We build wafer inspection tools and keep them running under uptime contracts, so we pay for repairs.
We need a wafer transfer robot that moves single wafers between cassettes and stations in room air.

1. It takes 200 mm wafers (SEMI M1) from cassettes of 6.35 mm pitch, holds them by vacuum from below, and reports which slots are full. On open stations it also carries calibration plates of up to 1 kg.
2. Two cassettes face the same way, with centrelines 125 mm either side of the robot's upright axis. Wafers enter both straight, to a wafer centre at least 460 mm forward of that axis.
3. Lift: at least 280 mm, at 300 mm/s. Turn: at least 300 degrees, at 240 degrees/s with the arm drawn in.
4. It turns with a wafer aboard inside a radius of 280 mm. The lowest wafer plane is at most 730 mm above the table. The body stands on a 240 mm square; plugs and cables have room in front.
5. Placement repeats within ±0.2 mm.
6. Clean air descends on the wafers. The body must not blow air up at them, and the table under it is closed.
7. Mass is at most 32 kg, for two people to lift.
8. At an emergency stop the lift holds and the wafer stays gripped.
9. Our table has M8 threads on a 182 mm square and two 6 mm pins 150 mm apart on its centreline. Refitting must not need new teaching.
10. Our controller holds the drives and supplies 48 V at most, through 13W3 and 37-way D-sub plugs. Vacuum is −80 kPa, in 6 mm tube.
11. Covers come off with the robot bolted down. A damaged blade is changed without opening the arm.
12. We buy 150 a year and aim at 14,000 US dollars each, without controller.
13. We expect a maker with casting, moulding, sheet metal, machining, gear cutting, welding, printing and finishing in house or nearby, and normal sources for drives and bearings.

## Design

**What the cassettes ask of the arm**

A wafer must enter straight along a line that misses the robot's axis by 125 mm. That takes control of two positions and one angle in the plane, so I need three driven motions there, and the lift makes four.

The first choice is how to reach. A slide on a turntable would need about 300 mm of travel, and its open slot would lie just under the wafers. Two folding links have only round joints, which are easy to shield, so I take the links.

The wafer's centre sits 232 mm from the wrist axis, which keeps the thick root of the blade outside the cassette. At 460 mm forward and 125 mm aside, the wrist is then √(228² + 125²) = 260 mm from the column's axis. With the shoulder at 80 degrees this needs links of 260 / (2 sin 80°) = 132 mm. I choose 160 mm. The wrist then gets 315 mm out, and the wafer's centre 521 mm forward on the cassette lines and 547 mm straight ahead. The longer links still fold small. With the shoulder 20 degrees past the fold, the wrist sits 109 mm behind the axis. The tail of the hand, 135 mm long with its sensor, then sweeps the largest circle, 244 mm.

**Four drives, with belts in the arm**

Shoulder, elbow and wrist could each have a motor of their own, which with the lift also makes four. But a motor and reducer would then ride at the elbow, and even a stroke straight ahead would need all three in step. I put the reach drive in the column, and toothed belts couple elbow and wrist to it. A 78-tooth pulley fixed to the turret drives 39 teeth at the elbow, and 32 teeth on a fixed elbow post drive 64 at the wrist. The hand keeps its direction while the arm extends.

A small servo in the wrist then slews the hand. I could leave out the wrist belt and let that servo make the correction, but at 247 degrees/s of reach a lag of 5 ms is 1.2 degrees, or 5 mm at the wafer. With the belt, a stroke straight out from the robot's axis needs no yaw motion. On the cassette lines yaw still has to follow theta, so those strokes run slower. Yaw also turns the tail toward the cassette, where a reflective sensor maps the slots.

The elbow belt must carry the theta drive's peak too: 33 N m / 37.2 mm = 886 N. AT3 with steel cords, 20 mm wide, bears 1200 N. Set to 450 N a strand, its tight side sees 450 + 443 = 893 N and its slack side stays just taut. Reach's peak of 18 N m can come on top, though, and (33 + 18) N m / 37.2 mm = 1370 N is too much. The controller must therefore get a shared torque limit for these two drives, 33 N m in sum, before the first run. Grooves without backlash and preloaded bearings serve the ±0.2 mm. Eccentric idlers set both belts.

**The lift inside a short column**

One stage is enough. Saddle 129 mm, stroke 320 mm, and buffers with overrun 16 mm fill the 465 mm between base and top plate. The column is 490 mm tall and the wafer plane 656 mm. A telescope would add a second set of guides for height I do not need. A motor under the ball screw would add its 110 mm and bring the wafer plane to 766 mm, over the limit. It stands beside the screw and drives it through a 1:1 belt.

The moving mass is about 16 kg with payload, or 157 N. The 200 W servo gives 0.64 N m × 2π / 10 mm = 402 N before losses, and I rate the lift at 350 N. At 300 mm/s it turns at 1800 rpm of its 3000. With the arm out, the blocks take about 30 N m, which over their 70 mm spacing is some 210 N each, against 11.4 kN. The rails are there for stiffness. A brake on the motor holds the lift at a stop, and the controller must leave the 24 V control rail on, so that the vacuum valve keeps the wafer.

**Turning, and what the vacuum can hold**

Theta is a 100 W servo, a belt and a hollow 50:1 strain wave unit. It needs 240 × 50 / 6 = 2000 rpm and gives 11 N m rated. The reach motor is frameless and sits with its own 50:1 unit in the head of the turning tube, so theta does not change the reach.

The suction pocket of 280 mm² holds 22 N at −80 kPa. At a friction of 0.2, a 1 kg plate starts to slip at (22 + 9.8) × 0.2 = 6.4 m/s². It could fall on someone, so the controller must keep every move with a plate to half of that, 3.2 m/s². Drawn in, its centre is 123 mm from the axis, and full turning speed costs 2.2 m/s². Fully out, I limit theta to 5.5 rad/s² and 75 degrees/s, which together give 3.2 m/s². The arm and load have about 0.5 kg m², so theta needs 2.8 N m. Yaw must hold 1 kg × 5.5 × 0.547 × 0.232 = 0.7 N m of its 1.8. Wafers weigh 53 g and are no limit.

**A blade for a 6.35 mm pitch**

Under the wafer the blade is 2.2 mm plus lands of 0.3 mm. The slot leaves 6.35 − 0.725 − 2.5 = 3.1 mm for clearance above and below. The root is 5 mm thick and tapers off 6 mm before the wafer's edge. I estimate a sag of 0.2 mm with a wafer and 2.3 mm with 1 kg, still to be tested. The air channel is milled in the underside and closed by a bonded strip.

**How 150 a year gets made**

Cast links would need patterns and still have every bearing seat machined. At this volume and price I mill links, deck and plates from 6061, which also keeps the mass down, and anodise them. Pocket corners are R8.5, so a stout cutter clears them. Tubes, hubs and caps are turned. Stainless 303 goes where shafts are slim or threads sit close to an edge. The wide belt's pulleys are hobbed, so their lower or upper flanges are separate pieces that let the hob run out. Covers are 1.52 mm stainless, cut and bent. Clamp rings and thin plates are laser-cut flat.

**Lines and air**

Two flat cables and a hose roll in a loop of 28 mm radius beside the carriage. Six lines go up through the hollow theta unit, gripped by a grommet at each end of a loose helix. Four of them go on into the arm. At the elbow all four stand in a spiral like a clock spring, so they bend and do not twist. At the wrist the hose and the sensor's lead do the same, and the yaw servo's two lines roll in a loop. Each arm section ends in slim plugs and is replaced ready-made.

The lift tube, 110 mm across, displaces 0.0095 m² × 0.3 m/s = 10 m³/h on its way down. A fan in the base draws air in through the 1 mm gap round the tube and out through a 120 × 8 mm slot under the base plate, so a closed table does not block it. I estimate 16 m³/h.

**Building and servicing it**

Rails and saddle go on the backbone, and that on the base. The deck, with both rotary drives and the screw, is lowered in. The screw finds its own line before its support is tightened. Panel, top plate and covers follow, then the lower link, elbow, upper link and hand. Each link lid is split, so its long part lifts off while the joint above stays together. The mounting bolts' heads are sunk, so the covers slide off over them. Four screws release the blade, and two unevenly spaced dowels place the next one.

**Check against the brief**

- Cassette entry: reach met, 521 mm forward on both lines; how straight theta, reach and yaw run together is to be tested.
- Slot mapping: provided; detection to be tested.
- Payload 1 kg: met in the torque of lift, theta and yaw, with the limits on theta above. Reach spends 1 kg × 3.2 m/s² × 0.32 m = 1.0 N m of its 5.4 on the plate; the arm's own share has still to be worked out. Grip and sag to be tested.
- Lift: met, 320 mm at 300 mm/s. Turn: met, 340 degrees at 240 degrees/s.
- Turning radius: met, 244 mm, but only with the arm drawn past its fold. Folded straight, a wafer sweeps 332 mm.
- Wafer plane: met, 656 mm. Body: met, 213 mm over its side screws.
- Repeatability: to be tested.
- Air: to be tested.
- Mass: estimated at 27 kg, to be weighed.
- Emergency stop: missed if the lift belt is broken; otherwise met if the controller leaves the 24 V control rail on. Theta, reach and yaw have no brake, and if their power went at once they would coast and could strike someone. So the controller must open its stop relay 0.5 s late. In that time the drives bring these three and the lift to rest as fast as the load allows, with a plate at 3.2 m/s², and the lift's brake closes. The fastest stroke, 0.32 m × 4.31 rad/s = 1.38 m/s, stops with a plate in 0.43 s and runs on by 0.30 m, in which the arm could still strike someone; how far each axis runs on is to be measured. That hazard stays open until interlocked guards keep people out of the arm's reach; I must ask the buyer whether the tool has them. The lift's brake acts through the lift belt, though, so a broken belt would let the carriage down onto its buffers, and a hand may be under the arm. I put that belt on the inspection list, but this does not cure the fault. Before release the ball screw needs a spring-applied brake of its own, which holds at least 157 N × 10 mm / 2π = 0.25 N m, and a sensor on the screw that closes it when the belt breaks. The brake's size and the room for both have still to be worked out; they may cost column height, of which the wafer plane leaves 74 mm. The model has neither brake nor sensor.
- Table, plugs and vacuum: met. Pins: not yet. The two holes are 150 mm apart, but both are round, 6.02 mm, and leave an m6 pin as little as 0.008 mm, so a small error in spacing jams them. One must become a slot along their line. Refitting without teaching rests on the pins and absolute encoders, and is to be tested.
- Covers and blade change: met.
- Uptime: not shown. The life of belts, reducers and moving lines must be worked out, and the lines cycled, as they twist at theta and in the shoulder.
- Price: not costed; parts, machining and assembly have to be added up against the 14,000 dollars. The single lift stage and the absence of casting tools serve it.

design.py (build123d, millimetres) builds the pieces and their assembly, and ends with product, the parts list, where each made piece names the folder of its shop programs. Its other words: bodies: what moves as one, the first standing still; joins: how the copies of a body hold; joints: a tree, each at 0 in the pose drawn; stops: copies that meet at the end of a range; couples: gears, screws, belts and cables; cables: drawn only; order: each copy with the way it comes from, and how far; show: about six seconds of the product at work; stands: false if it is held, hung or bolted down; mounted: what a wall, door or bench holds; yearly: how many are made in a year; spec: the ratings, loads, sizes and flows of such a product; drives: what moves each axis; tools: tool points with their payload; unit: two parts of one bought reducer or screw. Part 1 of 5:

FILE: design.py
"""Wafer transfer robot: lift, rotation, straight reach by two belts, and a hand that can be slewed."""

import bisect
import functools
import itertools
import math

from build123d import *


# ---------------------------------------------------------------- shop sizes
PITCH = {3: 0.5, 4: 0.7, 5: 0.8, 6: 1.0, 12: 1.0}  # ISO metric; M12 is fine
CLEAR = {3: 3.4, 4: 4.5, 5: 5.5, 6: 6.6}  # ISO 273, medium
SINK = {3: 6, 4: 8, 6: 11}  # counterbores for ISO 4762 heads
FIT, GLUE = 0.04, 0.03  # play of a pilot and of a bonded seat
K6 = 0.01  # a pressed journal stands so far over its bearing's bore
NIP, DRAW = 0.4, 0.8  # so that its clamp bears on it alone, a bearing stands proud by NIP and a pair by DRAW; ISO 492 lets them fall short by 0.15 and 0.5
FLOAT = 0.5  # at each side of a free ring
LEAD = 0.5  # lead-in chamfer
HEADS = {"ISO4762": {3: (5.5, 3), 4: (7, 4), 5: (8.5, 5), 6: (10, 6)}, "ISO7380": {3: (5.7, 1.65), 4: (7.6, 2.2)}}
DOWEL, DOWEL_TIGHT, DOWEL_EASY, DOWEL_DEEP, REAM_STOCK = 4, 3.98, 4.02, 6, 0.2  # ISO 2338 pins and their reamed holes
PULL_DOWEL_L, PULL_THREAD = 10, (2.5, 5)  # DIN 7979 pins, which a screw draws out again
PIN, PIN_TIGHT, PIN_EASY, PIN_DEEP = 3, 2.98, 3.02, 5.5  # the small ones, which clock the hubs and carry their torque
KEYS = {8: (2, 10, 1.2, 0.2), 10: (3, 10, 1.8, 0.2), 12: (2, 10, 1.2, 0.2), 14: (5, 12, 3, 0.3)}  # DIN 6885 A for each shaft (12 is hollow): width, length, depth in the shaft and chamfer
KEY_AT = 13  # its middle from the shaft's end
CUTTER_R = 8.5  # inside corners of the deep pockets
PLATE_T, RING_T, COVER_T, SKIN_T, FOIL_T = 3.04, 1.9, 1.52, 1.21, 0.38  # stock sheet

# ---------------------------------------------------------------- axes
STROKE = 320
LIMIT_AT, OVERRUN = 1, 2  # past each end of the stroke: the limit sensor switches, the buffer is met
LINK = 160
THETA_RANGE, REACH_RANGE, YAW_RANGE = 170, 80, 170  # each way
RATIO = 50  # of the strain wave reducers

# ---------------------------------------------------------------- column
COLUMN, CORNER, HEIGHT = 210, 40, 490
BASE_T, BASE_R = 15, 16
MOUNT, MOUNT_D, MOUNT_SINK = 182, 9, (15, 8.6)  # ISO 4762 M8 bolts of the host machine, on a square; the covers slide off over their sunk heads
HOST_PINS, HOST_PIN_D, HOST_PIN_DEEP = [(0, -75), (0, 75)], 6.02, 8  # for two ISO 2338 pins of the host, so that the taught stations outlast a removal
TOP_T, TOP_REBATE, TOP_BORE = 10, 2, 116
COLLAR_D, COLLAR_BORE, COLLAR_PCD = 142, 112, 131
COVER_R, SEAM = 2, 0.2
INSIDE = COLUMN / 2 - COVER_T
CEILING = HEIGHT - TOP_T
FRONT_SCREWS = [(0, 28), (0, 148), (26, 148), (0, 411), (26, 411), (-51, 156), (-51, 248), (-34, 127)]  # x and height
SIDE_SCREW_Y, SIDE_SCREW_Z = 6, (60, 246, 432)  # at the seams of the covers
POWER_PLUG = dict(x=-37, z=87, flange=53, screws=47.04, shell=39)  # D-sub shell B, 13W3
SIGNAL_PLUG = dict(x=-18, z=79, flange=69.4, screws=63.5, shell=55)  # D-sub shell C, 37 ways
SOCKET_W, SOCKET_T, SHELL_W, JACK_H, HOOD_W, HOOD_L, HOOD_EAR = 12.5, 1, 8.4, 5, 15.5, 40, 17
WINDOW_X, WINDOW_Z, WINDOW_R = (-45, -10), (42, 116), 2
INLET, INLET_HOLE, FITTING_THREAD = (-19, 28), 15, 3.5  # vacuum

# Frame inside the covers
BAR_T = 8
PANEL_X, PANEL_ENDS = (-60, 40), (-48, 30)
POST_W = 24
BACK_W, BACK_Y, BACK_T, RAIL_STEP = 120, 103, 12, 2
BACK_ENDS, BACK_DOWELS, BACK_ENDS_Y = (-52, -20, 20, 52), (-36, 36), 98
BACK_WINDOW, BACK_WINDOW_Z = (40, 70), (89, 195, 301, 407)
END_THREAD = 13
BUFFER_X, BUFFER_D, BUFFER_H, BUFFER_STUD = 45, 10, 6, 4.5
EARTH_AT, LUG_D, LUG_T, LUG_BARREL, LUG_L, LOCK_WASHER = (-56, -38), 8, 0.75, 3.3, 11, (7.6, 4.1, 0.9)  # M4 ring terminal and DIN 127 washer
FAN_AT, FAN_S, FAN_T, FAN_P, FAN_BORE = (-48, 24), 60, 25, 50, 57
AIR_WAY, FOOT_SINK = (120, 8), 8  # width and height of the fan's outlet; counterbores in the underside
BOARD_AT, BOARD_SIZE, BOARD_HOLES, BOARD_R, BOARD_T, STANDOFF_H = (-27, 203), (60, 84), (50, 74), 2, 1.6, 6
BOARD_PLUGS = {"J1": (0, -33), "J2": (18, -22), "J3": (-16, -23), "J4": (-22, -12), "J5": (-17, 31), "J6": (-4, 31)}  # control, fan, lower limit, home, upper limit, vacuum
VALVE_AT, VALVE_SIZE, VALVE_HOLES = (-30, 305), (26, 60, 18), 44
# The harness to the carriage is two self-supporting flat clean-room cables and the hose, in a loop that rolls at 8 times their thickness
LOOP_X, GUIDE_Y, BRACKET_Y, FLAT_CABLE, HOSE_D = -74.5, -71.75, -7, (10, 3.5), 2.5
CLAMP_Z, CLAMP_SIZE, CLAMP_SHIFT, CLAMP_WAYS, CLAMP_HOLES = (240, 72), (32, 16, 7), -1.5, (7, -7, -14.5), 9  # heights on guide and carriage; x of power, signals and hose
BRACKET_Z, BRACKET_TAB, BRACKET_SCREWS = (62, 136), (-30, 76, 102), [(-22, 82), (-22, 96)]
JUNCTION_Z, JUNCTION_SIZE, JUNCTION_HOLES, JUNCTION_PLUG, JUNCTION_PITCH = 115, (32, 38, 14), 28, (11, 8, 6), (18, 12)
FLAG_X, FLAG_TIP, FLAG_Z, FLAG_FOOT, FLAG_SCREWS = 8, -88, (60, 69), (24, -50, -32), [(19, -36), (19, -46)]
EYE_HOLES, EYE_BASE, EYE_FORK, EYE_SLOT, HOME_LIFT = 19, (25, 7, 3), (13, 16), (5, 6), 30
EYE_Z = [FLAG_Z[0] - LIMIT_AT, FLAG_Z[1] + HOME_LIFT, FLAG_Z[1] + STROKE + LIMIT_AT]  # lower limit, home, upper limit

# Profile rails, size 15, and the carriage
RAIL_X, RAIL_L, RAIL_W, RAIL_PITCH, RAIL_HOLES, RAIL_SINK, RAIL_MID = 38, 460, 15, 60, 8, 5.3, 248
RAIL_WAIST, BLOCK_GAP, BLOCK_STEEL, BLOCK_THREAD = 11, 4.3, 39.4, 5
BLOCK_H, BLOCK_W, BLOCK_L, BLOCK_P, BLOCK_Z = 28, 34, 61.4, 26, (51, 121)
RAIL_Y = BACK_Y - BACK_T + RAIL_STEP
SADDLE_W, SADDLE_T, SADDLE_SINK, LEDGE = 114, 9, 3.5, (80, 5, 2.5)
SADDLE_Z = (BASE_T + BUFFER_H + OVERRUN, CEILING - BUFFER_H - OVERRUN - STROKE)
SADDLE_Y = RAIL_Y - BLOCK_H
DECK_Z, DECK_T, DECK_THREAD = 74, 30, 13
DECK_TOP, DECK_Y = DECK_Z + DECK_T, SADDLE_Y - SADDLE_T
DECK_SCREWS = [(x, DECK_Z + z) for x in (-11, 11) for z in (7, 23)]
SPIGOT_D, SPIGOT_PLAY, SPIGOT_BORE, SPIGOT_H, SPIGOT_ANGLES = 99, 0.15, 86, 12, (30, 120, 210, 300)
PROBE_R, PROBE_D, PROBE_L, PROBE_GAP, PROBE_ROOM = 46.2, 4, 30, 0.5, 22  # home sensor of theta

# Lift drive: ball screw 16 x 10 and a 200 W servo
SCREW_AT, SCREW_D, SCREW_LEAD, SCREW_Z, SCREW_L = (70, 28), 16, 10, 65, 401
SCREW_JOURNAL, SCREW_END, SCREW_LOCK, SCREW_TOP, FLAT = 30, 21, 12, 11, 0.5
NUT_D, NUT_L, NUT_FLANGE, NUT_T, NUT_PCD, NUT_ANGLES, EAR_R = 28, 57, 48, 10, 38, (0, 45, 135, 180, 225, 315), 24
NUT_TURN, NUT_FLATS, NUT_SINK, LOCK_NUT = 112, 40, 5, (19, 7)
SUPPORT, SUPPORT_LEGS, SUPPORT_ROOM, SUPPORT_ROOF, SUPPORT_PCD = (48, 46), (41, 38), 37, 45, 37
SPACER_L = 5
LIFT_CENTRES, LIFT_TURN, LIFT_TEETH, LIFT_PULLEY_Z = 90, -95.5, 30, 14
LIFT_MOTOR = dict(side=60, corner=80, length=110, flange=6, pilot=50, pcd=70, screw=5, shaft=14, out=30, plugs=((0, 60), (14, 96)))
STOOL_TOP, STOOL_ROOF, TAKE_UP, PULLEY_WELL = 45, 38, 4, (32, 3)
STOOL_FEET, STOOL_FOOT_W, STOOL_FOOT_T, STOOL_WASHER = [(30, 24), (-41, -24)], 14, 8, (10, 5.3, 1)
CUP_D, CUP_H, CUP_PCD = 38, 16, 32

# Theta and shoulder drives: hollow strain wave units, sizes 17 and 14
THETA_UNIT = dict(size=17, od=84, pcd=74, n=12, body=64, depth=28.5, out_z=20, length=56.5, bore=19, shaft=24, out_d=54, out_pcd=40, in_d=32, in_pcd=25.5)
REACH_UNIT = dict(size=14, od=74, pcd=64, n=8, body=54, depth=26, out_z=19, length=52.5, bore=14, shaft=18, out_d=45, out_pcd=34, in_d=27, in_pcd=20.5)
UNIT_FLANGE, UNIT_THREAD = 7, 4.5
THETA_CENTRES, THETA_TURN, THETA_TEETH, THETA_PULLEY_Z = 78, 155, 40, 47
THETA_MOTOR = dict(side=40, corner=54, length=69, flange=5, pilot=30, pcd=46, screw=4, shaft=8, out=25, plugs=((-11, 18), (4, 58)))
SERVO_PLUG = (14, 10, 14)
MOTOR_PLATE_T, MOTOR_PLATE_W, MOTOR_PLATE_FROM, MOTOR_SLOTS = 6, 42, 35, [(44, -10), (44, 10)]
THETA_IN = DECK_TOP + THETA_UNIT["out_z"] + 1 - THETA_UNIT["length"]
THETA_PULLEY = (55, 66.3, 67.5)  # heights of its lower face, its flange and its hub
FOOT_Z, FOOT_T, SLEEVE_L = DECK_TOP + THETA_UNIT["out_z"], 8, 14
STOP_PIN_L, LUG_DEEP = 16, 10  # hardened pins, which take the peak torque of theta and of reach
STOP_Z, STOP_D, STOP_L, STOP_SINK, STOP_TIGHT = FOOT_Z + FOOT_T / 2, 6, 10, 0.2, 5.98  # pin in the lift tube's wall, which ends theta at 174 degrees
THETA_TUBE_D, THETA_TUBE_BORE, THETA_TUBE_SEAT = 84, 79, 80
THETA_GUARD, REACH_GUARD, GUARD_WALL = (16, 53, FOOT_Z + FOOT_T), (12, 410, 512), 1  # diameter, from, to
HEAD_Z, HEAD_D, HEAD_SEAT = 416, 86, 479
STATOR_Z, STATOR_D, STATOR_BORE, STACK, WINDING, ROTOR_BORE, AIR_GAP = 430, 60, 43, 10, 4.5, 33, 0.6
REACH_IN = HEAD_SEAT + REACH_UNIT["out_z"] + 1 - REACH_UNIT["length"]
REACH_OUT = HEAD_SEAT + REACH_UNIT["out_z"]
ENCODER_Z, ENCODER_D, ENCODER_BORE, ENCODER_T, READER_R, READER_ANGLES = 417.5, 49, 30, 2, 35, (-25, 25)
CAP_Z, CAP_TOP, CAP_D, CAP_ROOF, CAP_SINK, CAP_STOP_R = HEAD_SEAT + UNIT_FLANGE, 513, 97, 6.5, 20, 40
SHAFT_D, SHAFT_FLANGE, SHAFT_PCD, NECK_BORE, NECK_PCD = 24, 4, 18, 25, 33.5
PIGTAIL_D, PIGTAIL_R, PIGTAIL_GROOVE, MOTOR_SOCKET, MOTOR_PLUG, MOTOR_EAR = 1.4, 32.5, (6.35, 13), (8, 9, 8), (7, 12), 165  # the motor's leads run down a groove, clear of the encoder ring; angle of its socket's screw

# Lines through theta, each with its diameter and its place in the grommets
LINE_D, LEAD_D = 2, 1.5  # of the arm's highly flexible lines and its hose, bore 1.2; of the mapping sensor's lead
LINES = {"reach power": (4, (-3, 0)), "reach encoder": (3.5, (3, 0)), "hose": (LINE_D, (1.4, -3.5)), "lead": (LEAD_D, (1.4, 3.5)), "yaw power": (LINE_D, (-1.4, -3.5)), "yaw encoder": (LINE_D, (-1.4, 3.5))}
GROMMET_D, GROMMET_FLATS, GROMMET_RIM, GROMMET_LIP, GROMMET_SQUEEZE, LEAD_PLATE, LEAD_PLATE_PCD = 16, 14, 20, 1.5, 0.3, (78, 24), 71
LEAD_PLATE_DROP, LEAD_PLATE_TURN = (25, 60), (THETA_TURN - 90, 90)  # under the deck and under the drive housing
SLACK_Z, SLACK_R, SLACK_TURNS = (140, 340), 26, 3  # between the two grommets the lines lie in a loose helix, 0.6 m long

# Bearings as bore, outside, width
SCREW_BEARING, END_BEARING, TUBE_BEARING = (12, 28, 8), (10, 26, 8), (80, 100, 10)
SHOULDER_BEARING, ELBOW_BEARING, WRIST_BEARING = (40, 52, 7), (25, 37, 7), (50, 61, 5)

# ---------------------------------------------------------------- arm
TUBE_D, TUBE_BORE, TUBE_TOP, TUBE_SINK = 110, 98, 518, 0.3
LOWER_Z, LOWER_H, SHOULDER_R, LOWER_ELBOW_R, CREASE_X = 516, 69, 64, 52, 90
UPPER_Z, UPPER_H, WRIST_R, UPPER_ELBOW_R = 593, 47, 42, 49
LINK_EDGE = 1
PORT_X, PORT_Z = 98, 51  # plug over the first belt

# Inside the links, with heights from each link's underside
WALL, LID_INSET, LID_BOSS = 4, 6.5, 4.5
LOWER_FLOOR, WELL_X, BOSS_TOP, SHOULDER_RING_PCD = 6, (38, 114), 18, 59.5
SHOULDER_TOP = BOSS_TOP + DRAW
SHOULDER_LIP = SHOULDER_TOP - 2 * SHOULDER_BEARING[2]
LEDGE_TOP, BRIDGE, BRIDGE_T, BRIDGE_SCREWS, BRIDGE_DOWEL = 54, (30, 104), 6, [(x, y) for x in (-9, 9) for y in (-46, 46)], (0, 46)
PILOT, SHIM_T = 1.5, 0.46
LABYRINTH, STOP_ARC = (48.5, 56.5, 3), 168
POST_D, POST_TOP_D, POST_BORE, POST_FLANGE, POST_FLANGE_T, POST_PCD = 13, 12, 8, 42, 4, 34
POST_ROOT_R = 4  # the wrist belt's pull swings round the post with every stroke, so its root is filleted
HOUSING_Z, HOUSING_D, HOUSING_T, HOUSING_BOSS, HOUSING_PCD, HOUSING_ANGLES, ELBOW_RING_PCD = 52, 80, 6, 56, 69, (45, 110, 250, 315), 45.5
HUB_BORE, HUB_PCD, HUB_TOP, HUB_NOSE = 14, 19.5, 72, 28.5
COLLAR_PLAY = 0.2  # over the hub's journal, so that the two dowels alone locate the collar
LOWER_BELT_Z, UPPER_BELT_Z = 39.5, 24
UPPER_FLOOR, PAD_X, PAD_TOP, PAD_SEAT, COLLAR_SPIGOT = 4, 100, 7, 4.8, HOUSING_BOSS + 6
WRIST_SEAT, WRIST_BOSS_X, WRIST_NECK, WRIST_RING_PCD, WRIST_RING_D, WRIST_DISC_PCD = 9.5, 42, 53, 67, 75, 45
WRIST_LIP_D, WRIST_RING_THREAD = 57.5, 5.5
YAW_D, YAW_L, YAW_OUT, YAW_CASE, YAW_HOLLOW, YAW_TAIL = 40, 48, 56, 53, 6.2, (30, 2)  # hollow actuator, gear size 8
YAW_Z, YAW_FLANGE, YAW_FLANGE_T, YAW_PCD, YAW_OUT_D, YAW_OUT_PCD, YAW_RECESS = 43, 54, 3, 46, 34, 23, (14, 5)
YAW_SOCKET, YAW_SOCKET_Z, YAW_NOTCH, YAW_STOP_TOP, YAW_STOP_L, YAW_LUG_L = (13, 8, 7), 36, (10, 11.5), 54.5, 20, 8
POST_SEAT, POST_HUB, POST_TOP = 9.5, (22, 7.5), 30.5
TAPER_LOCK, TAPER_LOCK_Z, PRESSURE_RING_PCD, PRESSURE_RING_TOP = (15, 4.5), 23, 21.5, 34  # outside and length; its three screws give it a grip of 4 N m, for a peak of 1.65
UPPER_SEAM_X = 56

# Harness in the arm. Each line ends in a slim round plug, which passes every bore and bush on its way
ARM_PLUG, WAY_PITCH, WAY_Z, LANE = (4.5, 8), 5, 5, 1.1  # plug's diameter and length; spacing and height of the lines in clips and sockets; half their spacing in a bore
SOCKET_L, CLIP_L, BLOCK_TOP, EAR_T = 12, 8, 8, 2
LOWER_WAYS, WRIST_WAYS = ("yaw power", "hose", "lead", "yaw encoder"), ("lead", "hose")
LOWER_CLIP_X, LOWER_PLUG_X, WRIST_CLIP_X, WRIST_PLUG_X, WRIST_PLUG_Y = 63, 88, 62, 82, 15
BRIDGE_BUSH, ELBOW_BUSH, HAND_BUSH, BUSH_WALL, BUSH_OUT = (REACH_GUARD[0], 4.5), (POST_BORE, 8), (5.6, 4), 0.6, 1  # hole and length
THETA_BUSH, REACH_BUSH = ((tube[0] - 2 * GUARD_WALL, 6) for tube in (THETA_GUARD, REACH_GUARD))
# At elbow and wrist the lines are bonded edge to edge into a ribbon, which stands in a spiral like a clock spring and only bends.
# Radii of the drum, of the room and of the way out. Before it lies solid on drum or wall, the elbow's turns by 290 and 255 degrees, for 160; the wrist's by 330 each way, for 250
ELBOW_COIL, WRIST_COIL = dict(drum=16, room=36, out=33.5, turns=3, sense=1), dict(drum=14, room=34, out=32, turns=4, sense=-1)
GRIP_W, HOOK_R = 1.9, 6.5  # the slots squeeze the ribbon
ELBOW_ARBOR_BORE, ELBOW_ARBOR_PCD, ELBOW_ARBOR_SINK = 14, 23, 4.5
WRIST_ARBOR_Z, WRIST_ARBOR_SLOT, WRIST_ARBOR_RECESS, WRIST_ARBOR_BORE, WRIST_ARBOR_NECK = (1.5, 7.5), 5.2, (10, 6.5), 4.6, (YAW_HOLLOW + 0.06, 6)
COIL_ROOF, COIL_EXIT, COIL_WAY, COIL_WINDOW = 5.5, 70, (30.8, 6), (28, 38)  # angle of the wrist ribbon's way out, its radius and width; from where to where along it is open upward
COIL_COVER_R, COIL_COVER_LAP, COIL_COVER_PCD = 40.3, 2.5, 74
TRAY_Z, TRAY_FLOOR, TRAY_TOP, TRAY_X, TRAY_PLAY, TRAY_MOUTH, DIVE_AT, DIVE_D = 32, 34.5, 43, 6, 0.5, (4.5, 22), 50, 10  # width and length of the ribbon's way out; how far along it hose and lead go down
TRAY_POST, TRAY_POST_D, TRAY_LEDGE, TRAY_LEDGE_R, TRAY_LEDGE_SCREW = (114, 8), 10, (72, 42.5), 12.5, (76, 35.5)
YAW_DRUM_R, YAW_LOOP_X, YAW_LOOP_R, YAW_LOOP_ROLL, RETURN_X, RETURN_R = YAW_FLANGE / 2 + LINE_D / 2, 60, 20, 20, 34, 7  # the yaw servo's lines turn back in the slot, then roll in a loop, 19.5 each way

# Toothed belts, AT3, polyurethane with steel cords, in grooves without backlash
# For each 10 of width the cords bear 600 N, at a stretch of 0.4 %, and each tooth in mesh 40 N. The elbow belt, with 19 in mesh, bears 1200 N;
# it pulls 483 N at the peak torque of reach, and 886 N at that of theta, which it also carries to the arm
BELT_PITCH, BELT_W, ELBOW_BELT_W, BELT_LAND, BELT_BACK = 3, 10, 20, 0.2, 0.6
TOOTH_FACE, ELBOW_FACE = BELT_W + 1, ELBOW_BELT_W + 1
GROOVE_W, GROOVE_FLANK, GROOVE_DEEP, GROOVE_R = 2.52, 25, 1.1, 1  # as wide at its mouth as the tooth at its root; where it is milled the floor is round
BELT_TOOTH = [(-GROOVE_W / 2, 0), (-0.75, 1), (0.75, 1), (GROOVE_W / 2, 0)]
SHOULDER_TEETH, ELBOW_TEETH, POST_TEETH, WRIST_TEETH = 78, 39, 32, 64
PULLEY_HUB, PULLEY_FLANGE, PULLEY_FACE, SHOULDER_FLANGE_PCD = 7.5, 1, 10.6, 60
IDLER_D, IDLER_BORE, IDLER_FLANGE, IDLER_W, WRIST_IDLER_W, PILLAR_D = 28, 15, 31, ELBOW_BELT_W + 4, BELT_W + 4, 22
THROW, ECCENTRIC_D, ECCENTRIC_HEAD, SPANNER_HOLES = 3.5, 18, 6, [(-4.5, -4), (-4.5, 4)]
# At mid travel the idlers stretch the elbow belt by 0.75, to 450 N, and the wrist belt by 0.25, to 80 N; each eccentric has 1.3 to 1.6 more either way
LOWER_IDLER, UPPER_IDLER = (80, -25), (110.5, -21)

# ---------------------------------------------------------------- hand, with heights from the upper link's underside
HAND_R, HAND_PCD, HAND_PIN_R, HAND_PIN_DEEP, CAP_SKIRT, CAP_RECESS, BLADE_Z = 32, 55, 28, 5, 51.5, 50, 60
BLADE_T, LAND_H, BLADE_W, BLADE_TIP = 2.2, 0.3, 52, 256
ROOT_T, ROOT_TAPER, LEAD_SLOT = 5, (80, 126), 4  # the root tapers off before the wafer's edge, so only the thin part goes into a cassette
FORK_X, FORK_W, FORK_R, FORK_FLARE = 232, 60, 18, (165, 205)
POCKET_R, POCKET_W, POCKET_ARC, POCKET_DEEP = 24, 6, 100, 0.5  # suction pocket of 280 mm2
CHANNEL_W, CHANNEL_DEEP, STRIP_W, STRIP_X, VACUUM_X, LEAD_X = 3, 1.3, 10, (-9, 212), 1.5, -5.5
STRIP_BOND = 0.1  # room for the epoxy over the strip, which cures face down on a flat plate and so lies flush with the blade's seat
HAND_TOP, TAIL_Z, TAIL_STEP, TAIL_END, TAIL_R, WAIST_X, WAIST_R = 70, 53, -34, -118, 11, -45, 30
CROWN_X, CROWN_DROP = -60, 10
MAPPER_Z, MAPPER_D, MAPPER_L, MAPPER_OUT, MAPPER_PLUG_L = 57, 4, 45, 17, 10
TAIL_POCKET, TAIL_DEEP, TAIL_SCREWS = (-92, -40, 14), 11, [(-60, -13), (-60, 13)]

UP, DOWN = (Align.CENTER, Align.CENTER, Align.MIN), (Align.CENTER, Align.CENTER, Align.MAX)


# ================================================================ patterns
def polar(radius, angle, centre=(0, 0)):
    return centre[0] + radius * math.cos(math.radians(angle)), centre[1] + radius * math.sin(math.radians(angle))


def ring(pcd, count, start=0, centre=(0, 0)):
    return [polar(pcd / 2, start + 360 * k / count, centre) for k in range(count)]


def grid(width, height, centre=(0, 0)):
    return [(centre[0] + i * width / 2, centre[1] + j * height / 2) for i in (-1, 1) for j in (-1, 1)]


def turned(points, angle, centre=(0, 0)):
    return [polar(y, angle + 90, polar(x, angle, centre)) for x, y in points]


def above(points, z):
    """Places on a face that looks up."""
    return [Location((x, y, z)) for x, y in points]


def below(points, z):
    """Places on a face that looks down."""
    return [Location((x, y, z), (180, 0, 0)) for x, y in points]


def around(diameter, z, angles=(45, 135, 225, 315), centre=(0, 0)):
    """Places on a round face, looking outward."""
    return [Location((*centre, z), (0, 0, a)) * Location((diameter / 2, 0, 0), (0, 90, 0)) for a in angles]


def upright(y):
    """Stands a plate across the column: its y becomes the height, its z looks to the front."""
    return Location((0, y, 0), (90, 0, 0))


def on(place, places):
    return [place * p for p in places]


def at(point, z, turn=0):
    return Location((*point, z), (0, 0, turn))


def way_places(ways):
    """The y of each line in a clip or a socket."""
    return {name: WAY_PITCH * (k - (len(ways) - 1) / 2) for k, name in enumerate(ways)}


def ear_hole(ways):
    return 0, WAY_PITCH * len(ways) / 2 + 4.5


def hook(coil):
    """Centre of the bend that leads a spiral's ribbon from its arbor's bore onto the drum, and the angle at which it arrives."""
    x = coil["sense"] * math.sqrt((coil["drum"] + LINE_D / 2 - HOOK_R) ** 2 - HOOK_R ** 2)
    return (x, HOOK_R), math.degrees(math.atan2(HOOK_R, x))


def pitch_radius(teeth):
    return teeth * BELT_PITCH / (2 * math.pi)


def tip_diameter(teeth):
    return 2 * (pitch_radius(teeth) - BELT_LAND)


CENTRE, ELBOW = (0, 0), (LINK, 0)
LIFT_MOTOR_AT = polar(LIFT_CENTRES, LIFT_TURN, SCREW_AT)
SUPPORT_TURN = LIFT_TURN + 90
BAR_AT = INSIDE - BAR_T / 2
BAR_ENDS = [(x, -BAR_AT) for x in PANEL_ENDS] + grid(2 * BAR_AT, 2 * SIDE_SCREW_Y)
BACK_SCREWS = [(x, BACK_ENDS_Y) for x in BACK_ENDS]
BACK_PINS = [(x, BACK_ENDS_Y) for x in BACK_DOWELS]
SUPPORT_SCREWS = turned(grid(*SUPPORT_LEGS), SUPPORT_TURN, SCREW_AT)
STOOL_SCREWS = turned(STOOL_FEET, 0, LIFT_MOTOR_AT)
GUIDE_FOOT = [(LOOP_X + s * SIDE_SCREW_Y, GUIDE_Y - BAR_T / 2) for s in (-1, 1)]
GUIDE_CLAMP, BRACKET_CLAMP = upright(GUIDE_Y) * Location((LOOP_X, CLAMP_Z[0], 0), (180, 0, 0)), upright(BRACKET_Y) * Location((LOOP_X, CLAMP_Z[1], 0))
CLAMP_SCREWS = [(0, s * CLAMP_HOLES / 2) for s in (-1, 1)]
GUIDE_PLACE = at((LOOP_X, GUIDE_Y - BAR_T / 2), 0)
GUIDE_ENDS, GUIDE_FACE = on(GUIDE_PLACE.inverse(), below(GUIDE_FOOT, BASE_T)), on(GUIDE_PLACE.inverse() * GUIDE_CLAMP, above(CLAMP_SCREWS, 0))
JUNCTION_PLACE = upright(BRACKET_Y) * Location((LOOP_X + CLAMP_SHIFT, JUNCTION_Z, 0))
JUNCTION_PLUGS = [(i * JUNCTION_PITCH[0] / 2, j * JUNCTION_PITCH[1]) for j in (-1, 0, 1) for i in (-1, 1)]
BUFFERS = [(x, SADDLE_Y - SADDLE_T / 2) for x in (-BUFFER_X, BUFFER_X)]
RAIL_SCREWS = [(x, RAIL_MID + RAIL_PITCH * (k - (RAIL_HOLES - 1) / 2)) for x in (-RAIL_X, RAIL_X) for k in range(RAIL_HOLES)]
BLOCKS = [(x, z) for x in (-RAIL_X, RAIL_X) for z in BLOCK_Z]
BLOCK_SCREWS = [p for block in BLOCKS for p in grid(BLOCK_P, BLOCK_P, block)]
NUT_SCREWS = [polar(NUT_PCD / 2, NUT_TURN + a, SCREW_AT) for a in NUT_ANGLES]
CUP_HOLES = [polar(CUP_PCD / 2, NUT_TURN - a) for a in (0, 90, 180)]
CUP_SCREWS = turned(CUP_HOLES, 0, SCREW_AT)
JACKS = [(p["x"], p["z"] + s * p["screws"] / 2) for p in (POWER_PLUG, SIGNAL_PLUG) for s in (-1, 1)]
EYE_SCREWS = [(FLAG_X + s * EYE_HOLES / 2, z) for z in EYE_Z for s in (-1, 1)]
VALVE_SCREWS = [(VALVE_AT[0], VALVE_AT[1] + s * VALVE_HOLES / 2) for s in (-1, 1)]
STANDOFFS = grid(*BOARD_HOLES, BOARD_AT)
SIDE_SCREWS = [(s * SIDE_SCREW_Y, z) for s in (-1, 1) for z in SIDE_SCREW_Z]
JUNCTION_SCREWS = [(0, s * JUNCTION_HOLES / 2) for s in (-1, 1)]
BRACKET_FACE = on(BRACKET_CLAMP, above(CLAMP_SCREWS, 0)) + on(JUNCTION_PLACE, above(JUNCTION_SCREWS, 0))
BRACKET_SEAT = [Location((-TUBE_D / 2, y, z), (0, -90, 0)) for y, z in BRACKET_SCREWS]
LOWER_LID_SCREWS = [polar(SHOULDER_R - LID_INSET, a) for a in (150, 210)] + [(x, s * (SHOULDER_R - LID_INSET)) for x in (2, 66) for s in (-1, 1)]
ELBOW_LID_SCREWS = [polar(LOWER_ELBOW_R - LID_INSET, a, ELBOW) for a in (-45, 45)]
WRIST_LID_SCREWS, UPPER_SIDE_SCREWS = ([(x, s * (WRIST_R + (UPPER_ELBOW_R - WRIST_R) * x / LINK - LID_INSET)) for s in (-1, 1)] for x in (22, 66))
UPPER_LID_SCREWS = UPPER_SIDE_SCREWS + [polar(UPPER_ELBOW_R - LID_INSET, a, ELBOW) for a in (-45, 45)]
LOWER_BOSSES, UPPER_BOSSES = LOWER_LID_SCREWS + ELBOW_LID_SCREWS, WRIST_LID_SCREWS + UPPER_LID_SCREWS
HOUSING_HOLES = [polar(HOUSING_PCD / 2, a) for a in HOUSING_ANGLES]
HAND_SCREWS, HAND_PINS = ring(HAND_PCD, 4, 45), [polar(HAND_PIN_R, a) for a in (90, 255)]  # the blade fits one way up only
SHAFT_SCREWS, SHAFT_PINS, HUB_PINS, NECK_PINS = ring(SHAFT_PCD, 6, 30), ring(SHAFT_PCD, 2), ring(HUB_PCD, 2, 30), ring(NECK_PCD, 3, 30)
SHOULDER_FLANGE_HOLES, PRESSURE_RING_HOLES, ELBOW_ARBOR_HOLES = ring(SHOULDER_FLANGE_PCD, 3, 30), ring(PRESSURE_RING_PCD, 3, 60), ring(ELBOW_ARBOR_PCD, 3)[1:]
LEAD_PLATE_HOLES, (DECK_STANDOFFS, HEAD_STANDOFFS) = ring(LEAD_PLATE_PCD, 2), (ring(LEAD_PLATE_PCD, 2, turn) for turn in LEAD_PLATE_TURN)
MOTOR_SOCKET_AT, MOTOR_SOCKET_SCREW = (-PIGTAIL_R, 0), polar(LEAD_PLATE_PCD / 2, MOTOR_EAR)
REDUCER_SCREWS = ring(REACH_UNIT["pcd"], 2, 90)  # two of the eight hold the reducer before the cap goes on
CAP_SCREWS = [p for p in ring(REACH_UNIT["pcd"], REACH_UNIT["n"]) if abs(p[0]) > 1]
WRIST_RING_HOLES, WRIST_DISC_HOLES, YAW_SCREWS = ring(WRIST_RING_PCD, 4), ring(WRIST_DISC_PCD, 4), ring(YAW_PCD, 4, 45)
YAW_STOP, YAW_LUG = ring(YAW_PCD, 2)  # these two pins meet at 172 degrees each way
LOWER_PILLAR, UPPER_PILLAR = (polar(THROW, 0, idler) for idler in (LOWER_IDLER, UPPER_IDLER))
LOWER_CLIP, LOWER_PLUG = (at((x, 0), LOWER_FLOOR) for x in (LOWER_CLIP_X, LOWER_PLUG_X))
WRIST_CLIP, WRIST_PLUG = (at((x, WRIST_PLUG_Y), UPPER_FLOOR, 180) for x in (WRIST_CLIP_X, WRIST_PLUG_X))
LOWER_EARS, UPPER_EARS = ([place * at(ear_hole(ways), 0) for place in places] for ways, places in ((LOWER_WAYS, (LOWER_CLIP, LOWER_PLUG)), (WRIST_WAYS, (WRIST_CLIP, WRIST_PLUG))))
COIL_COVER_HOLES, COIL_WAY_ENDS = ring(COIL_COVER_PCD, 3, 105), turned([(COIL_WAY[0], -along) for along in (0, *COIL_WINDOW)], COIL_EXIT)
TRAY_LEDGES, TRAY_SCREWS = [(TRAY_LEDGE[0], side * TRAY_LEDGE[1]) for side in (-1, 1)], [TRAY_POST] + [(TRAY_LEDGE_SCREW[0], side * TRAY_LEDGE_SCREW[1]) for side in (-1, 1)]
YAW_LOOP_Y = YAW_LOOP_R - YAW_DRUM_R
RETURN_AT = (RETURN_X, YAW_LOOP_Y + YAW_LOOP_R + RETURN_R)
TRAY_EXIT = math.degrees(math.acos((RETURN_R - ELBOW_COIL["out"]) / math.dist(RETURN_AT, ELBOW)) - math.atan2(RETURN_AT[1], LINK - RETURN_X))  # the slot is tangent to the spiral and to the return bend
TRAY_START, TRAY_MOUTH_END, DIVE = turned([(ELBOW_COIL["out"], along) for along in (0, TRAY_MOUTH[1], DIVE_AT)], TRAY_EXIT, ELBOW)
TAPER = math.degrees(math.atan2(SHOULDER_R, LINK - CREASE_X) - math.asin(LOWER_ELBOW_R / math.hypot(SHOULDER_R, LINK - CREASE_X)))  # of the lower link's sides
PORT = Location((CREASE_X, -SHOULDER_R, PORT_Z), (0, 0, TAPER)) * Location((PORT_X - CREASE_X, 0, 0), (90, 0, 0))
MAPPER_HOLE, MAPPER_REACH = Location((TAIL_END, 0, MAPPER_Z - TAIL_Z), (0, -90, 0)), TAIL_POCKET[0] - TAIL_END + 2
MAPPER_LOCK = Location((TAIL_END + TAIL_R, TAIL_R + 2, MAPPER_Z - TAIL_Z), (-90, 0, 0))
COVER_TOP, THETA_TUBE_L = CEILING + TOP_REBATE - SEAM, HEAD_Z + SLEEVE_L - FOOT_Z - FOOT_T
COLLAR_HOLES, SUPPORT_HOLES, ELBOW_RING_HOLES = ring(COLLAR_PCD, 4, 45), ring(SUPPORT_PCD, 4, 45), ring(ELBOW_RING_PCD, 4)
POST_ENDS = [place for s in (-1, 1) for place in below([(0, s * SIDE_SCREW_Y)], BASE_T) + above([(0, s * SIDE_SCREW_Y)], CEILING)]
POST_FACE = [Location((BAR_T / 2, y, z), (0, 90, 0)) for y, z in SIDE_SCREWS]
SPIGOT_HOLES, DECK_BACK = around(SPIGOT_D, DECK_T + SPIGOT_H / 2, SPIGOT_ANGLES), on(at(CENTRE, -DECK_Z) * upright(DECK_Y), below(DECK_SCREWS, 0))
DECK_PIN = (0, DECK_Z + DECK_T / 2)
DECK_PIN_HOLE, DECK_SIDE = on(at(CENTRE, -DECK_Z) * upright(DECK_Y), below([DECK_PIN], 0)), on(at(CENTRE, -DECK_Z), BRACKET_SEAT)
FOOT_HOLES, FOOT_PIN = around(THETA_TUBE_SEAT, FOOT_T + SLEEVE_L / 2), around(THETA_TUBE_D, FOOT_T / 2, (270,))
HEAD_HOLES, HEAD_DOWEL, FOOT_DOWEL = around(THETA_TUBE_SEAT, SLEEVE_L / 2), around(THETA_TUBE_SEAT, SLEEVE_L / 2, (0,)), around(THETA_TUBE_SEAT, FOOT_T + SLEEVE_L / 2, (0,))
STOP_HOLE, PROBE_LOCK = around(TUBE_D, STOP_Z - DECK_TOP, (90,)), around(TUBE_D, DECK_T - 4, (270,))
THETA_TUBE_HOLES = around(THETA_TUBE_D, SLEEVE_L / 2) + around(THETA_TUBE_D, THETA_TUBE_L - SLEEVE_L / 2)
THETA_TUBE_DOWELS = [p for z in (SLEEVE_L / 2, THETA_TUBE_L - SLEEVE_L / 2) for p in around(THETA_TUBE_D, z, (0,))]
POST_PULLEY_H, POST_FOOT = UPPER_BELT_Z + TOOTH_FACE / 2 - POST_SEAT, LOWER_Z + BOSS_TOP - PILOT
POST_L, ELBOW_TEETH_Z = UPPER_Z + POST_TOP - POST_FOOT, LOWER_BELT_Z - ELBOW_FACE / 2
POST_KEY_FROM, PRESSURE_RING_Z, SERVO_TAIL_Z = POST_L - 2 * KEY_AT, TAPER_LOCK_Z + TAPER_LOCK[1], YAW_OUT - YAW_L
WRIST_TOP, WRIST_PULLEY_Z = WRIST_SEAT + WRIST_BEARING[2], WRIST_SEAT + NIP


# ================================================================ features
def bore(diameter, depth):
    Cylinder(diameter / 2, depth, align=DOWN, mode=Mode.SUBTRACT)


def drilled(places, diameter, depth):
    with Locations(*places):
        bore(diameter, depth)


def tapped(places, size, depth, blind=True):
    drilled(places, size, depth)
    if blind:
        drilled(places, round(size - PITCH[size] + 0.01, 1), depth + 3 * PITCH[size])


def reamed(places, diameter, depth, blind=True):
    drilled(places, diameter, depth)
    if blind:
        drilled(places, round(diameter) - REAM_STOCK, depth + 1)


def counterbored(places, size, depth, sink):
    drilled(places, CLEAR[size], depth)
    drilled(places, SINK[size], sink)


def coned(places, diameter, depth):
    with Locations(*places):
        Cone(diameter / 2 - depth, diameter / 2, depth, align=DOWN, mode=Mode.SUBTRACT)


def countersunk(places, size, depth, below_face=0.0):
    head = 2.24 * size + 2 * below_face  # ISO 10642
    drilled(places, CLEAR[size], depth)
    coned(places, head, (head - CLEAR[size]) / 2)


def seat(places, diameter, depth):
    """A bore with a lead-in."""
    drilled(places, diameter, depth)
    coned(places, diameter + 2 * LEAD, LEAD)


def section(*corners):
    """Half the section of a turned piece, from corners (diameter, z) or (diameter, z, chamfer)."""
    points = [Vector(c[0] / 2, c[1]) for c in corners]
    outline = []
    for k, corner in enumerate(corners):
        near = (points[k - 1], points[(k + 1) % len(points)])
        outline += [points[k] + (p - points[k]).normalized() * corner[2] for p in near] if len(corner) > 2 else [points[k]]
    with BuildSketch(Plane.XZ) as half:
        with BuildLine():
            Polyline(*outline, close=True)
        make_face()
    return half.sketch


def octagon(inset=0.0):
    with BuildSketch() as outline:
        Rectangle(COLUMN - 2 * inset, COLUMN - 2 * inset)
        chamfer(outline.vertices(), CORNER - inset * (2 - math.sqrt(2)))
    return outline.sketch


def sharp(sketch):
    """The vertices at which an outline turns a corner."""
    ends = [(edge @ t, edge % t) for edge in sketch.edges() for t in (0, 1)]
    ways = lambda vertex: [way for point, way in ends if (point - Vector(vertex)).length < 1e-4]
    return [v for v in sketch.vertices() if ways(v)[0].cross(ways(v)[1]).length > 0.01]


def band(x0, x1):
    """Keeps what lies between x0 and x1 of the sketch at hand."""
    with Locations(((x0 + x1) / 2, 0)):
        Rectangle(x1 - x0, COLUMN, mode=Mode.INTERSECT)


def shaft_flat(diameter, end, length):
    """For a set screw."""
    with Locations((diameter / 2 - FLAT, 0, end)):
        Box(2, diameter, length, align=(Align.MIN, Align.CENTER, Align.MIN), mode=Mode.SUBTRACT)


def key_seat(diameter, end):
    """The floor of a shaft's keyway, toward -x."""
    return Location((KEYS[diameter][2] - diameter / 2, 0, end + KEY_AT), (0, -90, 0))


def keyway(diameter, end):
    width, length, *_ = KEYS[diameter]
    with BuildSketch(Plane(key_seat(diameter, end))) as slot:
        SlotOverall(length, width)
    extrude(slot.sketch, amount=width, mode=Mode.SUBTRACT)


def groove_centre(teeth, radius):
    """How far from a pulley's axis a circle of that radius touches both flanks of a groove."""
    flank = math.radians(GROOVE_FLANK)
    return tip_diameter(teeth) / 2 - (GROOVE_W / 2 - radius / math.cos(flank)) / math.tan(flank)


def cut_teeth(teeth, z, face):
    centre = (groove_centre(teeth, GROOVE_R), 0)
    left, right = (polar(GROOVE_R, side * (90 + GROOVE_FLANK), centre) for side in (1, -1))
    with BuildSketch() as groove:
        with BuildLine():
            ThreePointArc(left, polar(GROOVE_R, 180, centre), right)
            Polyline(right, polar(GROOVE_R, -GROOVE_FLANK, right), polar(GROOVE_R, GROOVE_FLANK, left), left)
        make_face()
    with BuildSketch(Plane.XY.offset(z)) as grooves:
        with PolarLocations(0, teeth):
            add(groove.sketch)
    extrude(grooves.sketch, amount=face, mode=Mode.SUBTRACT)


def hob_teeth(teeth, z, face):
    """For the wide belt, whose grooves are too long for an end mill."""
    tip, slope = tip_diameter(teeth) / 2, math.tan(math.radians(GROOVE_FLANK))
    flank = [(tip + up, GROOVE_W / 2 + up * slope) for up in (-GROOVE_DEEP, 0.1)]
    with BuildSketch(Plane.XY.offset(z)) as grooves:
        with PolarLocations(0, teeth):
            Polygon(*[(x, -y) for x, y in flank], *reversed(flank), align=None)
    extrude(grooves.sketch, amount=face, mode=Mode.SUBTRACT)


def slot_between(start, end, width):
    SlotCenterPoint((Vector(start) + Vector(end)) / 2, end, width)


def round_corner(sketch, near, radius):
    fillet(min(sharp(sketch), key=lambda v: math.dist((v.X, v.Y), near)), radius)


def drum_outline(coil, bore_d):
    """An arbor's drum, with the hooked slot that holds the ribbon's inner end."""
    (centre, arrival), sense = hook(coil), coil["sense"]
    with BuildLine() as way:
        start = Line(CENTRE, (centre[0], 0))
        TangentArc(start @ 1, polar(HOOK_R, arrival, centre), tangent=(sense, 0))
    with BuildSketch() as outline:
        Circle(coil["drum"])
        Circle(bore_d / 2, mode=Mode.SUBTRACT)
        SlotArc(way.wire(), GRIP_W, mode=Mode.SUBTRACT)
        round_corner(outline, polar(coil["drum"], arrival - 30 * sense), 0.5)
    return outline.sketch


# ================================================================ frame
def make_base_plate():
    with BuildPart() as base:
        with BuildSketch():
            RectangleRounded(COLUMN, COLUMN, BASE_R)
        extrude(amount=BASE_T)
        drilled(above(grid(MOUNT, MOUNT), BASE_T), MOUNT_D, BASE_T)
        drilled(above(grid(MOUNT, MOUNT), BASE_T), *MOUNT_SINK)
        # Everything below lies under the covers
        counterbored(below(BACK_SCREWS, 0), 6, BASE_T, FOOT_SINK + 1.5)
        counterbored(below(BAR_ENDS + GUIDE_FOOT + SUPPORT_SCREWS, 0), 4, BASE_T, FOOT_SINK)
        reamed(above(BACK_PINS, BASE_T), DOWEL_TIGHT, DOWEL_DEEP)
        reamed(below(HOST_PINS, 0), HOST_PIN_D, HOST_PIN_DEEP)
        tapped(above(BUFFERS, BASE_T), 3, BASE_T, blind=False)
        tapped(above([EARTH_AT] + grid(FAN_P, FAN_P, FAN_AT), BASE_T), 4, BASE_T, blind=False)
        tapped(above(STOOL_SCREWS, BASE_T), 5, BASE_T, blind=False)
        drilled(above([FAN_AT], BASE_T), FAN_BORE, BASE_T)
        # On a closed table the fan's air leaves at the left: 16 m3/h, against the 10 that the lift tube displaces on its way down
        with BuildSketch():
            with Locations((FAN_AT[0] + FAN_S / 2, FAN_AT[1] + FAN_S / 2)):
                RectangleRounded(COLUMN / 2, AIR_WAY[0], CUTTER_R, align=Align.MAX)
        extrude(amount=AIR_WAY[1], mode=Mode.SUBTRACT)
        drilled(above([SCREW_AT], BASE_T), SUPPORT_ROOM - 1, BASE_T)  # the lock nut and the pulley go in here
        drilled(above([LIFT_MOTOR_AT], BASE_T), *PULLEY_WELL)
    return base.part


def make_backbone():
    """Carries the rails. Drawn lying: y is the height above the floor, z looks to the front"""
    with BuildPart() as back:
        with Locations((0, (BASE_T + CEILING) / 2, 0)):
            Box(BACK_W, CEILING - BASE_T, BACK_T - RAIL_STEP, align=UP)
            Box(2 * RAIL_X - RAIL_W, CEILING - BASE_T, BACK_T, align=UP)  # both rails lie against this land
        with BuildSketch():
            with Locations(*[(0, z) for z in BACK_WINDOW_Z]):
                RectangleRounded(*BACK_WINDOW, CUTTER_R)
        extrude(amount=BACK_T, mode=Mode.SUBTRACT)
        tapped(above(RAIL_SCREWS, BACK_T - RAIL_STEP), 4, BACK_T, blind=False)
        lying = upright(BACK_Y).inverse()
        tapped(on(lying, below(BACK_SCREWS, BASE_T)), 6, END_THREAD)
        tapped(on(lying, above(BACK_SCREWS, CEILING)), 4, END_THREAD)
        reamed(on(lying, below(BACK_PINS, BASE_T)), DOWEL_EASY, DOWEL_DEEP + 2, blind=False)
    return back.part


def make_front_panel():
    """Carries sockets, board, sensors and valve, and takes the front cover's screws. Drawn lying"""
    with BuildPart() as panel:
        with Locations((sum(PANEL_X) / 2, (BASE_T + CEILING) / 2, 0)):
            Box(PANEL_X[1] - PANEL_X[0], CEILING - BASE_T, BAR_T, align=UP)
        with BuildSketch():
            for plug in (POWER_PLUG, SIGNAL_PLUG):
                with Locations((plug["x"], plug["z"])):
                    RectangleRounded(SOCKET_W - 1, plug["shell"] + 2, 3.5)
        extrude(amount=BAR_T, mode=Mode.SUBTRACT)
        tapped(above(FRONT_SCREWS + JACKS + EYE_SCREWS + VALVE_SCREWS + STANDOFFS, BAR_T), 3, BAR_T, blind=False)
        tapped(above([INLET], BAR_T), 5, BAR_T, blind=False)
        lying = upright(BAR_T - INSIDE).inverse()
        tapped(on(lying, below(BAR_ENDS[:2], BASE_T) + above(BAR_ENDS[:2], CEILING)), 4, END_THREAD)
    return panel.part


def make_side_post():
    """Lies behind the seam of the covers"""
    with BuildPart() as post:
        with Locations((0, 0, BASE_T)):
            Box(BAR_T, POST_W, CEILING - BASE_T, align=UP)
        tapped(POST_ENDS, 4, END_THREAD)
        tapped(POST_FACE, 3, BAR_T, blind=False)
    return post.part


def make_cable_guide():
    """The harness's standing leg lies against it, under the upper clamp"""
    with BuildPart() as guide:
        with Locations((0, 0, BASE_T)):
            Box(POST_W, BAR_T, CLAMP_Z[0] + CLAMP_SIZE[1] - BASE_T, align=UP)
        tapped(GUIDE_ENDS, 4, END_THREAD)
        tapped(GUIDE_FACE, 3, BAR_T, blind=False)
    return guide.part

def make_top_plate():
    with BuildPart() as top:
        extrude(octagon(COVER_T + SEAM), amount=TOP_REBATE)
        extrude(octagon().moved(Location((0, 0, TOP_REBATE))), amount=TOP_T - TOP_REBATE)
        drilled(above([(0, 0)], TOP_T), TOP_BORE, TOP_T)
        drilled(above([(0, 0)], TOP_T), COLLAR_D + 0.4, PLATE_T)
        tapped(above(COLLAR_HOLES, TOP_T), 3, TOP_T, blind=False)
        counterbored(above(BACK_SCREWS + BAR_ENDS, TOP_T), 4, TOP_T, 4.5)
        counterbored(above(CUP_SCREWS, TOP_T), 3, TOP_T, 3.5)
        tapped(below(BUFFERS, 0), 3, BUFFER_STUD + 1)
    return top.part


def make_tube_collar():
    """Leaves a gap of 1 mm round the lift tube, through which the fan draws air inward."""
    with BuildPart() as collar:
        Cylinder(COLLAR_D / 2, PLATE_T, align=UP)
        drilled(above([(0, 0)], PLATE_T), COLLAR_BORE, PLATE_T)
        countersunk(above(COLLAR_HOLES, PLATE_T), 3, PLATE_T)
    return collar.part


def cover():
    """Half of the column's skin, toward -y."""
    with BuildSketch() as outer:
        add(octagon())
        fillet(outer.vertices(), COVER_R + COVER_T)
    with BuildSketch() as inner:
        add(octagon(COVER_T))
        fillet(inner.vertices(), COVER_R)
    with BuildPart() as skin:
        with BuildSketch(Plane.XY.offset(BASE_T + SEAM)):
            add(outer.sketch)
            add(inner.sketch, mode=Mode.SUBTRACT)
            with Locations((0, -SEAM)):
                Rectangle(2 * COLUMN, COLUMN, align=(Align.CENTER, Align.MIN), mode=Mode.SUBTRACT)
        extrude(amount=COVER_TOP - BASE_T - SEAM)
        drilled([p for z in SIDE_SCREW_Z for p in around(COLUMN, z, (0, 180), (0, -SIDE_SCREW_Y))], CLEAR[3], COVER_T)
    return skin.part


def make_rear_cover():
    with BuildPart() as rear:
        add(cover())
    return rear.part


def make_front_cover():
    face = upright(-COLUMN / 2)
    with BuildPart() as front:
        add(cover())
        drilled(on(face, above(FRONT_SCREWS, 0)), CLEAR[3], COVER_T)
        drilled(on(face, above([INLET], 0)), INLET_HOLE, COVER_T)
        with BuildSketch(Plane(face)):
            with Locations((sum(WINDOW_X) / 2, sum(WINDOW_Z) / 2)):
                RectangleRounded(WINDOW_X[1] - WINDOW_X[0], WINDOW_Z[1] - WINDOW_Z[0], WINDOW_R)
        extrude(amount=-COVER_T, mode=Mode.SUBTRACT)
    return front.part


# ================================================================ lift drive
def make_screw_support():
    """Holds the ball screw's fixed bearings over the pulley's chamber. The screw's journal pilots it, with the nut just above, before it is bolted down."""
    height, (_, od, width) = SCREW_Z - DRAW - BASE_T, SCREW_BEARING
    with BuildPart() as support:
        with BuildSketch():
            RectangleRounded(*SUPPORT, 3)
        extrude(amount=height)
        with BuildSketch():
            Circle(SUPPORT_ROOM / 2)
            Rectangle(SUPPORT_ROOM - 3, SUPPORT[1], align=(Align.CENTER, Align.MAX))  # the belt's way
        extrude(amount=SUPPORT_ROOF - BASE_T, mode=Mode.SUBTRACT)
        seat(above([(0, 0)], height), od, 2 * width - DRAW)
        drilled(above([(0, 0)], height), od - 4, height)
        tapped(above(SUPPORT_HOLES, height), 3, 8)
        tapped(below(grid(*SUPPORT_LEGS), 0), 4, 11)
    return support.part


def clamp_ring(outside, inside, thickness):
    Cylinder(outside / 2, thickness, align=UP)
    drilled(above([(0, 0)], thickness), inside, thickness)


def make_support_cap():
    with BuildPart() as cap:
        clamp_ring(SUPPORT[1] + 2, SCREW_BEARING[1] - 4, PLATE_T)
        countersunk(above(SUPPORT_HOLES, PLATE_T), 3, PLATE_T)
    return cap.part


def flange_outline(motor, turn):
    with BuildSketch() as outline:
        Rectangle(motor["side"], motor["side"], rotation=turn)
        Circle(motor["corner"] / 2, mode=Mode.INTERSECT)
    return outline.sketch


def make_motor_stool():
    """Slides on its slotted feet to tighten the lift belt; their screws are reached from above with the front cover off."""
    height, body = STOOL_TOP - BASE_T, flange_outline(LIFT_MOTOR, 45)
    with BuildPart() as stool:
        with BuildSketch() as feet:
            add(body)
            for foot, inward in zip(STOOL_FEET, (225, 45)):
                SlotCenterPoint(polar(STOOL_FOOT_W, inward, foot), foot, STOOL_FOOT_W)
            fillet([v for v in sharp(feet) if math.hypot(v.X, v.Y) < LIFT_MOTOR["corner"] / 2 - 1], STOOL_FOOT_W / 2)
            with Locations(*STOOL_FEET):
                SlotCenterToCenter(TAKE_UP, CLEAR[5], rotation=90, mode=Mode.SUBTRACT)
        extrude(amount=STOOL_FOOT_T)
        extrude(body, amount=height)
        seat(above([(0, 0)], height), LIFT_MOTOR["pilot"] + FIT, height)
        with BuildSketch():
            Rectangle(SUPPORT_ROOM + 1, LIFT_MOTOR["corner"], align=(Align.CENTER, Align.MIN))  # the belt's way
        extrude(amount=STOOL_ROOF - BASE_T, mode=Mode.SUBTRACT)
        tapped(above(ring(LIFT_MOTOR["pcd"], 4), height), 5, 12)
    return stool.part


def make_bearing_cup():
    """The outer ring of the screw's upper bearing floats in it. It hangs on that ring, which pilots it, until its screws draw it up to the top plate."""
    _, od, width = END_BEARING
    lip = SCREW_Z + SCREW_L + width + FLOAT - CEILING + CUP_H
    with BuildPart() as cup:
        revolve(section((od, 0, LEAD), (CUP_D, 0, LEAD), (CUP_D, CUP_H, LEAD), (od - 3, CUP_H, LEAD), (od - 3, lip), (od, lip)), Axis.Z)
        tapped(above(CUP_HOLES, CUP_H), 3, 8)
    return cup.part


# ================================================================ carriage
def make_saddle():
    """Joins the four rail blocks; the deck sits on its ledge. Drawn lying."""
    with BuildPart() as saddle:
        with BuildSketch():
            with Locations((0, sum(SADDLE_Z) / 2)):
                RectangleRounded(SADDLE_W, SADDLE_Z[1] - SADDLE_Z[0], 2)
        extrude(amount=SADDLE_T)
        with Locations((0, DECK_Z - LEDGE[1] / 2, SADDLE_T)):
            Box(*LEDGE, align=UP)
        counterbored(above(BLOCK_SCREWS, SADDLE_T), 4, SADDLE_T, SADDLE_SINK)
        drilled(above(DECK_SCREWS, SADDLE_T), CLEAR[5], SADDLE_T)
        reamed(above([DECK_PIN], SADDLE_T), DOWEL_EASY, SADDLE_T, blind=False)
    return saddle.part


def make_deck():
    """Carries the theta reducer and the lift tube, and rides on the ball nut."""
    flank = polar(TUBE_D / 2, THETA_TURN)  # the theta motor stands before this face
    back_left = (flank[0] + (DECK_Y - flank[1]) * math.tan(math.radians(180 - THETA_TURN)), DECK_Y)
    ear_turn = math.degrees(math.atan2(SCREW_AT[1], SCREW_AT[0]) - math.acos((TUBE_D / 2 - EAR_R) / math.hypot(*SCREW_AT)))
    ear = [polar(EAR_R, a, SCREW_AT) for a in (ear_turn, 20, 80)]
    back_right = (ear[2][0] - (DECK_Y - ear[2][1]) * math.tan(math.radians(80)), DECK_Y)
    past_seat = polar(TUBE_D / 2, 180 + 2 * math.degrees(math.atan(-2 * BRACKET_TAB[0] / TUBE_D)))
    with BuildPart() as deck:
        with BuildSketch():
            with BuildLine():
                ThreePointArc(flank, polar(TUBE_D / 2, (THETA_TURN + 180) / 2), (-TUBE_D / 2, 0))
                Polyline((-TUBE_D / 2, 0), (-TUBE_D / 2, BRACKET_TAB[0]), past_seat)  # seat of the cable bracket
                ThreePointArc(past_seat, (0, -TUBE_D / 2), polar(TUBE_D / 2, ear_turn))
                Line(polar(TUBE_D / 2, ear_turn), ear[0])
                ThreePointArc(*ear)
                Polyline(ear[2], back_right, back_left, flank)
            make_face()
        extrude(amount=DECK_T)
        revolve(section((SPIGOT_BORE, DECK_T), (SPIGOT_D - SPIGOT_PLAY, DECK_T), (SPIGOT_D - SPIGOT_PLAY, DECK_T + SPIGOT_H, LEAD), (SPIGOT_BORE, DECK_T + SPIGOT_H)), Axis.Z)
        seat(above([(0, 0)], DECK_T), THETA_UNIT["body"], DECK_T)
        drilled(above([SCREW_AT], DECK_T), NUT_D, DECK_T)
        drilled(below([SCREW_AT], 0), 2 * EAR_R + 4, NUT_SINK + NUT_T)  # room for the nut's flange and its screws' heads
        tapped(below(NUT_SCREWS, NUT_SINK + NUT_T), 5, DECK_T - NUT_SINK - NUT_T, blind=False)
        tapped(above(ring(THETA_UNIT["pcd"], THETA_UNIT["n"]), DECK_T), 3, 7)
        tapped(below(turned(MOTOR_SLOTS, THETA_TURN), 0), 4, 9)
        tapped(below(FLAG_SCREWS + DECK_STANDOFFS, 0) + DECK_SIDE, 3, 7)
        reamed(above([(0, -PROBE_R)], DECK_T + SPIGOT_H), DOWEL_EASY, DECK_T + SPIGOT_H, blind=False)  # the home sensor slides in here to set its gap
        drilled(below([(0, -PROBE_R)], 0), PROBE_D + 2, PROBE_ROOM)
        tapped(PROBE_LOCK, 3, TUBE_D / 2 - PROBE_R, blind=False)
        tapped(SPIGOT_HOLES, 4, (SPIGOT_D - SPIGOT_BORE) / 2 + 1, blind=False)
        tapped(DECK_BACK, 5, DECK_THREAD)
        reamed(DECK_PIN_HOLE, DOWEL_TIGHT, DOWEL_DEEP + 1)
    return deck.part
